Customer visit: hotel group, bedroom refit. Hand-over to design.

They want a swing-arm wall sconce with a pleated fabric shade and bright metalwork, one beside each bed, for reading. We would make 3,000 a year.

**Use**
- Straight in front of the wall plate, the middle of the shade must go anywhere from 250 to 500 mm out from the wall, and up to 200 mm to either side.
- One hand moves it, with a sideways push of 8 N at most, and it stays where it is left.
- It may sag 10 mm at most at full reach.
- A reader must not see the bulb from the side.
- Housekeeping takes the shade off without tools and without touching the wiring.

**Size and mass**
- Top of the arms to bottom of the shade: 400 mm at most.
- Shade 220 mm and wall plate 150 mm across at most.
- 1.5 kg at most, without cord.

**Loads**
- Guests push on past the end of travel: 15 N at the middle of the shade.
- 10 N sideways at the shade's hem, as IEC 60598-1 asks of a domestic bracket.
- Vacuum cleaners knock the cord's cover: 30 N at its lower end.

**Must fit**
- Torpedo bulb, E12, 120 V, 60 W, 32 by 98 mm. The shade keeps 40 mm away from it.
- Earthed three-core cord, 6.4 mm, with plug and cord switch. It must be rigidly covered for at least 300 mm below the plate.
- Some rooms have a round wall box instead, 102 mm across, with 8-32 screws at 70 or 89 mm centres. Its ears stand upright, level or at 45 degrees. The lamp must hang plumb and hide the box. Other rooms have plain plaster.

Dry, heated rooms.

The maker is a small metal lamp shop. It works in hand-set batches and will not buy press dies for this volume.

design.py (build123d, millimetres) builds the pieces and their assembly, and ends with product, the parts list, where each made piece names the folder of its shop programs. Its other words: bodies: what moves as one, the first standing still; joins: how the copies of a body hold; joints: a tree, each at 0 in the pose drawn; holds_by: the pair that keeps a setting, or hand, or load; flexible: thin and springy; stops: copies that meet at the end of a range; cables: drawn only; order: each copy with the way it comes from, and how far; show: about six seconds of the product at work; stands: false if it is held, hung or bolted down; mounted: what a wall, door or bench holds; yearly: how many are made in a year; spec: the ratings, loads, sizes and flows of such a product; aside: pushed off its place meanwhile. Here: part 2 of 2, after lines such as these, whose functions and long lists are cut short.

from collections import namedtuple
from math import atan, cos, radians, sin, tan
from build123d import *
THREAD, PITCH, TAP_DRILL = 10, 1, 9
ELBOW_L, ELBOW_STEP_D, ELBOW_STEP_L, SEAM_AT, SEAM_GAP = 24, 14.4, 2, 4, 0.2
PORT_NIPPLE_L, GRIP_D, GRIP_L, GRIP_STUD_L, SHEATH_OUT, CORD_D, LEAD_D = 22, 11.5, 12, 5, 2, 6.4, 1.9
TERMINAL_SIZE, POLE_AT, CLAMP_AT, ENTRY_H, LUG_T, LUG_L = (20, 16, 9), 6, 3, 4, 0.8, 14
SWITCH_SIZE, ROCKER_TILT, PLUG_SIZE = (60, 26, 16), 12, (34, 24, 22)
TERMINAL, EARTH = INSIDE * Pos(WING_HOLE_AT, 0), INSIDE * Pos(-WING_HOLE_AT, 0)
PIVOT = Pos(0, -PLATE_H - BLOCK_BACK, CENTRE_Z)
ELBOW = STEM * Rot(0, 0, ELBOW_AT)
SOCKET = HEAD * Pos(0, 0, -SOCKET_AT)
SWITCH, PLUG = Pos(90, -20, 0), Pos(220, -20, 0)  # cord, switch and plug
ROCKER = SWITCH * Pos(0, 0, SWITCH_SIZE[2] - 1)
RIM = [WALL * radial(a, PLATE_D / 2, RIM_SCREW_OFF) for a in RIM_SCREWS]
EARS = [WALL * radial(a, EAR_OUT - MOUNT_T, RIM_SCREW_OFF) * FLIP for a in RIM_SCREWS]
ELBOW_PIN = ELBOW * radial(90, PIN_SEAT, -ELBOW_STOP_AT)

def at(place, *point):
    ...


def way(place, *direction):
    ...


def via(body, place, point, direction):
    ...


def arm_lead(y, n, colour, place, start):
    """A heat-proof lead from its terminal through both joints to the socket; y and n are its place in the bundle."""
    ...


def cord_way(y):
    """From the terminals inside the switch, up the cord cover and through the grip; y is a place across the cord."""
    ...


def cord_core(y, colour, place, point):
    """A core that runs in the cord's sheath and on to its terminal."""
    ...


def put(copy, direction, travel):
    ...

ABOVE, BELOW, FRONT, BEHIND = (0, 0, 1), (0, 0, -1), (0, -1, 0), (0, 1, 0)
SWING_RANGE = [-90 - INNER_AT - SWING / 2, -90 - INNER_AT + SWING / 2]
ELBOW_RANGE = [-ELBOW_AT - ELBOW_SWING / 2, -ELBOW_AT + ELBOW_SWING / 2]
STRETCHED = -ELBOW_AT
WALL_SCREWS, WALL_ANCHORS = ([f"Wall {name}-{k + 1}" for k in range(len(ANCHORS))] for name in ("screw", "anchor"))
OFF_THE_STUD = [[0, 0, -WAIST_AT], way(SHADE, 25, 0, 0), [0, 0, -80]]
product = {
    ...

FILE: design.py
    "joins": [
        # Silver brazed by torch in a jig that sets the stops to the arms, before plating
        ["Spindle-1", "Inner arm-1", "solder"],
        ["Elbow stem-1", "Inner arm-1", "solder"],
        ["Elbow sleeve-1", "Outer arm-1", "solder"],
        ["Socket stud-1", "Outer arm-1", "solder"],
        ["Cover nipple-1", "Cord cover-1", "solder"],
        ["Ferrule nipple-1", "Cord cover-1", "solder"],
        ["Cover block-1", "Stiffener-1", "solder"],
        ["Yoke-1", "Top ring-1", "solder"],
        # Epoxy over the whole face
        ["Stiffener-1", "Backplate-1", "glue"],
        # Shade glue; a bead in each ring takes both cloth and liner
        ["Pleated cover-1", "Liner-1", "glue"],
        ["Pleated cover-1", "Top ring-1", "glue"],
        ["Liner-1", "Bottom ring-1", "glue"],
        ["Socket-1", "Socket cap-1", "snap"],
        # Self-clinching
        *[[f"Clinch nut-{k + 1}", "Mounting plate-1", "press"] for k in range(len(EARS))],
        ["Terminal stud-1", "Stiffener-1", "press"],
        ["Earth stud-1", "Stiffener-1", "press"],
        # Soft sleeves, a tenth over their bores
        ["Nipple bushing-1", "Block nipple-1", "press"],
        ["Sleeving-1", "Spindle-1", "press"],
        ["Sleeving-2", "Elbow stem-1", "press"],
    ],

    "joints": [
        # The stops limit the twist of the leads; with the elbow folded, the shade may meet the wall before a stop
        {"name": "swing", "type": "hinge", "on": "frame", "moves": "inner", "at": at(PIVOT, 0, 0, 0), "axis": [0, 0, 1],
         "range": SWING_RANGE, "holds_by": ["Pivot wave spring-1", "Pivot block-1"]},
        {"name": "elbow", "type": "hinge", "on": "inner", "moves": "outer", "at": at(ELBOW, 0, 0, -ELBOW_L / 2), "axis": [0, 0, 1],
         "range": ELBOW_RANGE, "holds_by": ["Elbow wave spring-1", "Elbow sleeve-1"]},
        # The rocker snaps between its two ends and breaks the live core
        {"name": "switch", "type": "hinge", "on": "frame", "moves": "rocker", "at": at(ROCKER, 0, 0, 0), "axis": [0, 1, 0],
         "range": [0, 2 * ROCKER_TILT], "holds_by": ["Cord switch-1", "Switch rocker-1"]},
    ],
    "stops": [*[{"joint": "swing", "at": a, "between": ["Spindle-1", "Retaining screw-1"]} for a in SWING_RANGE],
              *[{"joint": "elbow", "at": a, "between": ["Elbow stem-1", "Stop pin-1"]} for a in ELBOW_RANGE]],
    "cables": [
        # Three-core cord: it is 2.44 m long, and its switch hangs on it under the cover
        {"d": CORD_D, "finish": "light grey plastic", "through": [
            via("frame", PLUG, (-PLUG_SIZE[0], 0, 8), (-1, 0, 0)), via("frame", SWITCH, (SWITCH_SIZE[0] / 4, 0, 8), (-1, 0, 0))]},
        {"d": CORD_D, "finish": "light grey plastic", "through": cord_way(0)},
        cord_core(-LEAD_D, "black plastic", TERMINAL, (POLE_AT, -CLAMP_AT, ENTRY_H)),
        cord_core(0, "white plastic", TERMINAL, (-POLE_AT, -CLAMP_AT, ENTRY_H)),
        cord_core(LEAD_D, "green plastic", EARTH, (0, -LUG_L, 1.75)),
        # Live to the socket's centre contact, neutral to its shell, earth to its cap and so to the outer arm
        arm_lead(-1, -0.6, "black plastic", TERMINAL, (POLE_AT, CLAMP_AT, ENTRY_H)),
        arm_lead(0, 1.1, "white plastic", TERMINAL, (-POLE_AT, CLAMP_AT, ENTRY_H)),
        arm_lead(1, -0.6, "green plastic", EARTH, (0, LUG_L, LUG_T + 1.75)),
    ],
    # Brazed groups are plated before anything else goes on; the leads are fed in as each joint is closed
    "order": [
        {"group": "inner arm", "steps": [{"put": ["Inner arm-1"]}, put("Spindle-1", BELOW, 25), put("Elbow stem-1", BELOW, 15)]},
        {"group": "outer arm", "steps": [{"put": ["Outer arm-1"]}, put("Elbow sleeve-1", ABOVE, 15), put("Socket stud-1", BELOW, 20)]},
        {"group": "cord cover", "steps": [{"put": ["Cord cover-1"]}, put("Cover nipple-1", ABOVE, 15), put("Ferrule nipple-1", BELOW, 15)]},
        {"group": "shade frame", "steps": [{"put": ["Top ring-1"]}, put("Yoke-1", BELOW, 40)]},
        {"group": "shade", "steps": [{"put": ["Liner-1"]}, put("Pleated cover-1", ABOVE, 180), put("@shade frame", ABOVE, 20),
                                     put("Bottom ring-1", BELOW, 20)]},
        {"group": "stiffener", "steps": [{"put": ["Stiffener-1"]}, put("Cover block-1", BEHIND, 20), put("Terminal stud-1", FRONT, 20),
                                         put("Earth stud-1", FRONT, 15), put("Cord grip-1", ABOVE, 10)]},
        {"group": "mounting plate", "steps": [{"put": ["Mounting plate-1"]},
                                              *[put(f"Clinch nut-{k + 1}", way(place, 0, 0, 1), 4) for k, place in enumerate(EARS)]]},
        # Ring and cap go on the bare stud; the socket is wired hanging free and then clipped into its cap, without being turned
        {"group": "head", "steps": [{"put": ["@outer arm"]}, put("Shade ring-1", BELOW, 40), put("Socket cap-1", BELOW, 15),
                                    put("Cap screw-1", way(SOCKET, 1, 0, 0), 5), put("Socket-1", BELOW, 10)]},
        # The stop pin is tightened on its washer to 2.5 N m, with medium thread locker
        {"group": "arms", "steps": [
            {"put": ["@inner arm"]}, put("Sleeving-1", BELOW, 60), put("Sleeving-2", BELOW, 60), put("Pivot wave spring-1", BELOW, 25),
            put("Elbow wave spring-1", BELOW, 40), put("@head", BELOW, 40),
            put("Pin washer-1", way(ELBOW_PIN, 0, 0, 1), 10), put("Stop pin-1", way(ELBOW_PIN, 0, 0, 1), 10)]},
        {"group": "pivot", "steps": [
            {"put": ["Pivot block-1"]}, put("Pivot washer-1", ABOVE, 50), put("@arms", ABOVE, 50), put("Retaining screw-1", BEHIND, 15),
            put("Block nipple-1", BEHIND, 15), put("Nipple bushing-1", BEHIND, 30)]},
        {"group": "lamp", "steps": [
            {"put": ["Backplate-1"]}, put("@stiffener", BEHIND, 25), put("@pivot", FRONT, 20), put("Nipple washer-1", BEHIND, 25),
            put("Nipple nut-1", BEHIND, 25), put("Block washer-1", BEHIND, 25), put("Block screw-1", BEHIND, 25),
            put("@cord cover", BELOW, 25), put("Cover screw-1", (1, 0, 0), 6), put("Cord bushing-1", BELOW, 10), put("Ferrule-1", BELOW, 15),
            put("Terminal block-1", BEHIND, 25), put("Terminal nut-1", BEHIND, 25),
            put("Earth lug-1", BEHIND, 25), put("Earth lug-2", BEHIND, 25), put("Earth washer-1", BEHIND, 25), put("Earth nut-1", BEHIND, 25)]},
        {"put": WALL_ANCHORS},
        put("@mounting plate", FRONT, 20),
        {"put": WALL_SCREWS, "from": list(FRONT), "travel": 35},
        put("@lamp", FRONT, 25),
        *[put(f"Rim screw-{k + 1}", way(place, 0, 0, 1), 10) for k, place in enumerate(RIM)],
        # The shade goes on last: up past the socket, across onto the stud's waist, and the ring lifts it up the cone onto the seat
        {"put": ["@shade"], "path": OFF_THE_STUD, "aside": {"Shade ring-1": [0, 0, -3 * PITCH]}},
        put("Bulb-1", BELOW, 160),
        # Switch and plug come on the cord
        {"put": ["Cord switch-1", "Switch rocker-1"], "from": list(ABOVE), "travel": 30},
        put("Plug-1", ABOVE, 30),
    ],
    "show": [
        {"move": {"switch": 2 * ROCKER_TILT}, "seconds": 0.3},
        {"light": True, "seconds": 0.7},
        {"move": {"swing": 39, "elbow": STRETCHED}, "seconds": 1.7},
        {"move": {"swing": 90, "elbow": -220}, "seconds": 1.5},
        {"move": {"swing": 0, "elbow": 0}, "seconds": 2},
    ],
    "stands": False,
    "mounted": ["Mounting plate-1", *WALL_SCREWS],
    "spec": {"volts": 120, "watts": 60, "grams": 1040, "mates": [["Mounting plate-1", "holes 70"]],
             "loads": [{"joint": "swing", "newton_metres": 10}, {"joint": "elbow", "newton_metres": 5},
                       {"on": "Bottom ring-1", "newtons": 10, "way": list(FRONT)}]},
}
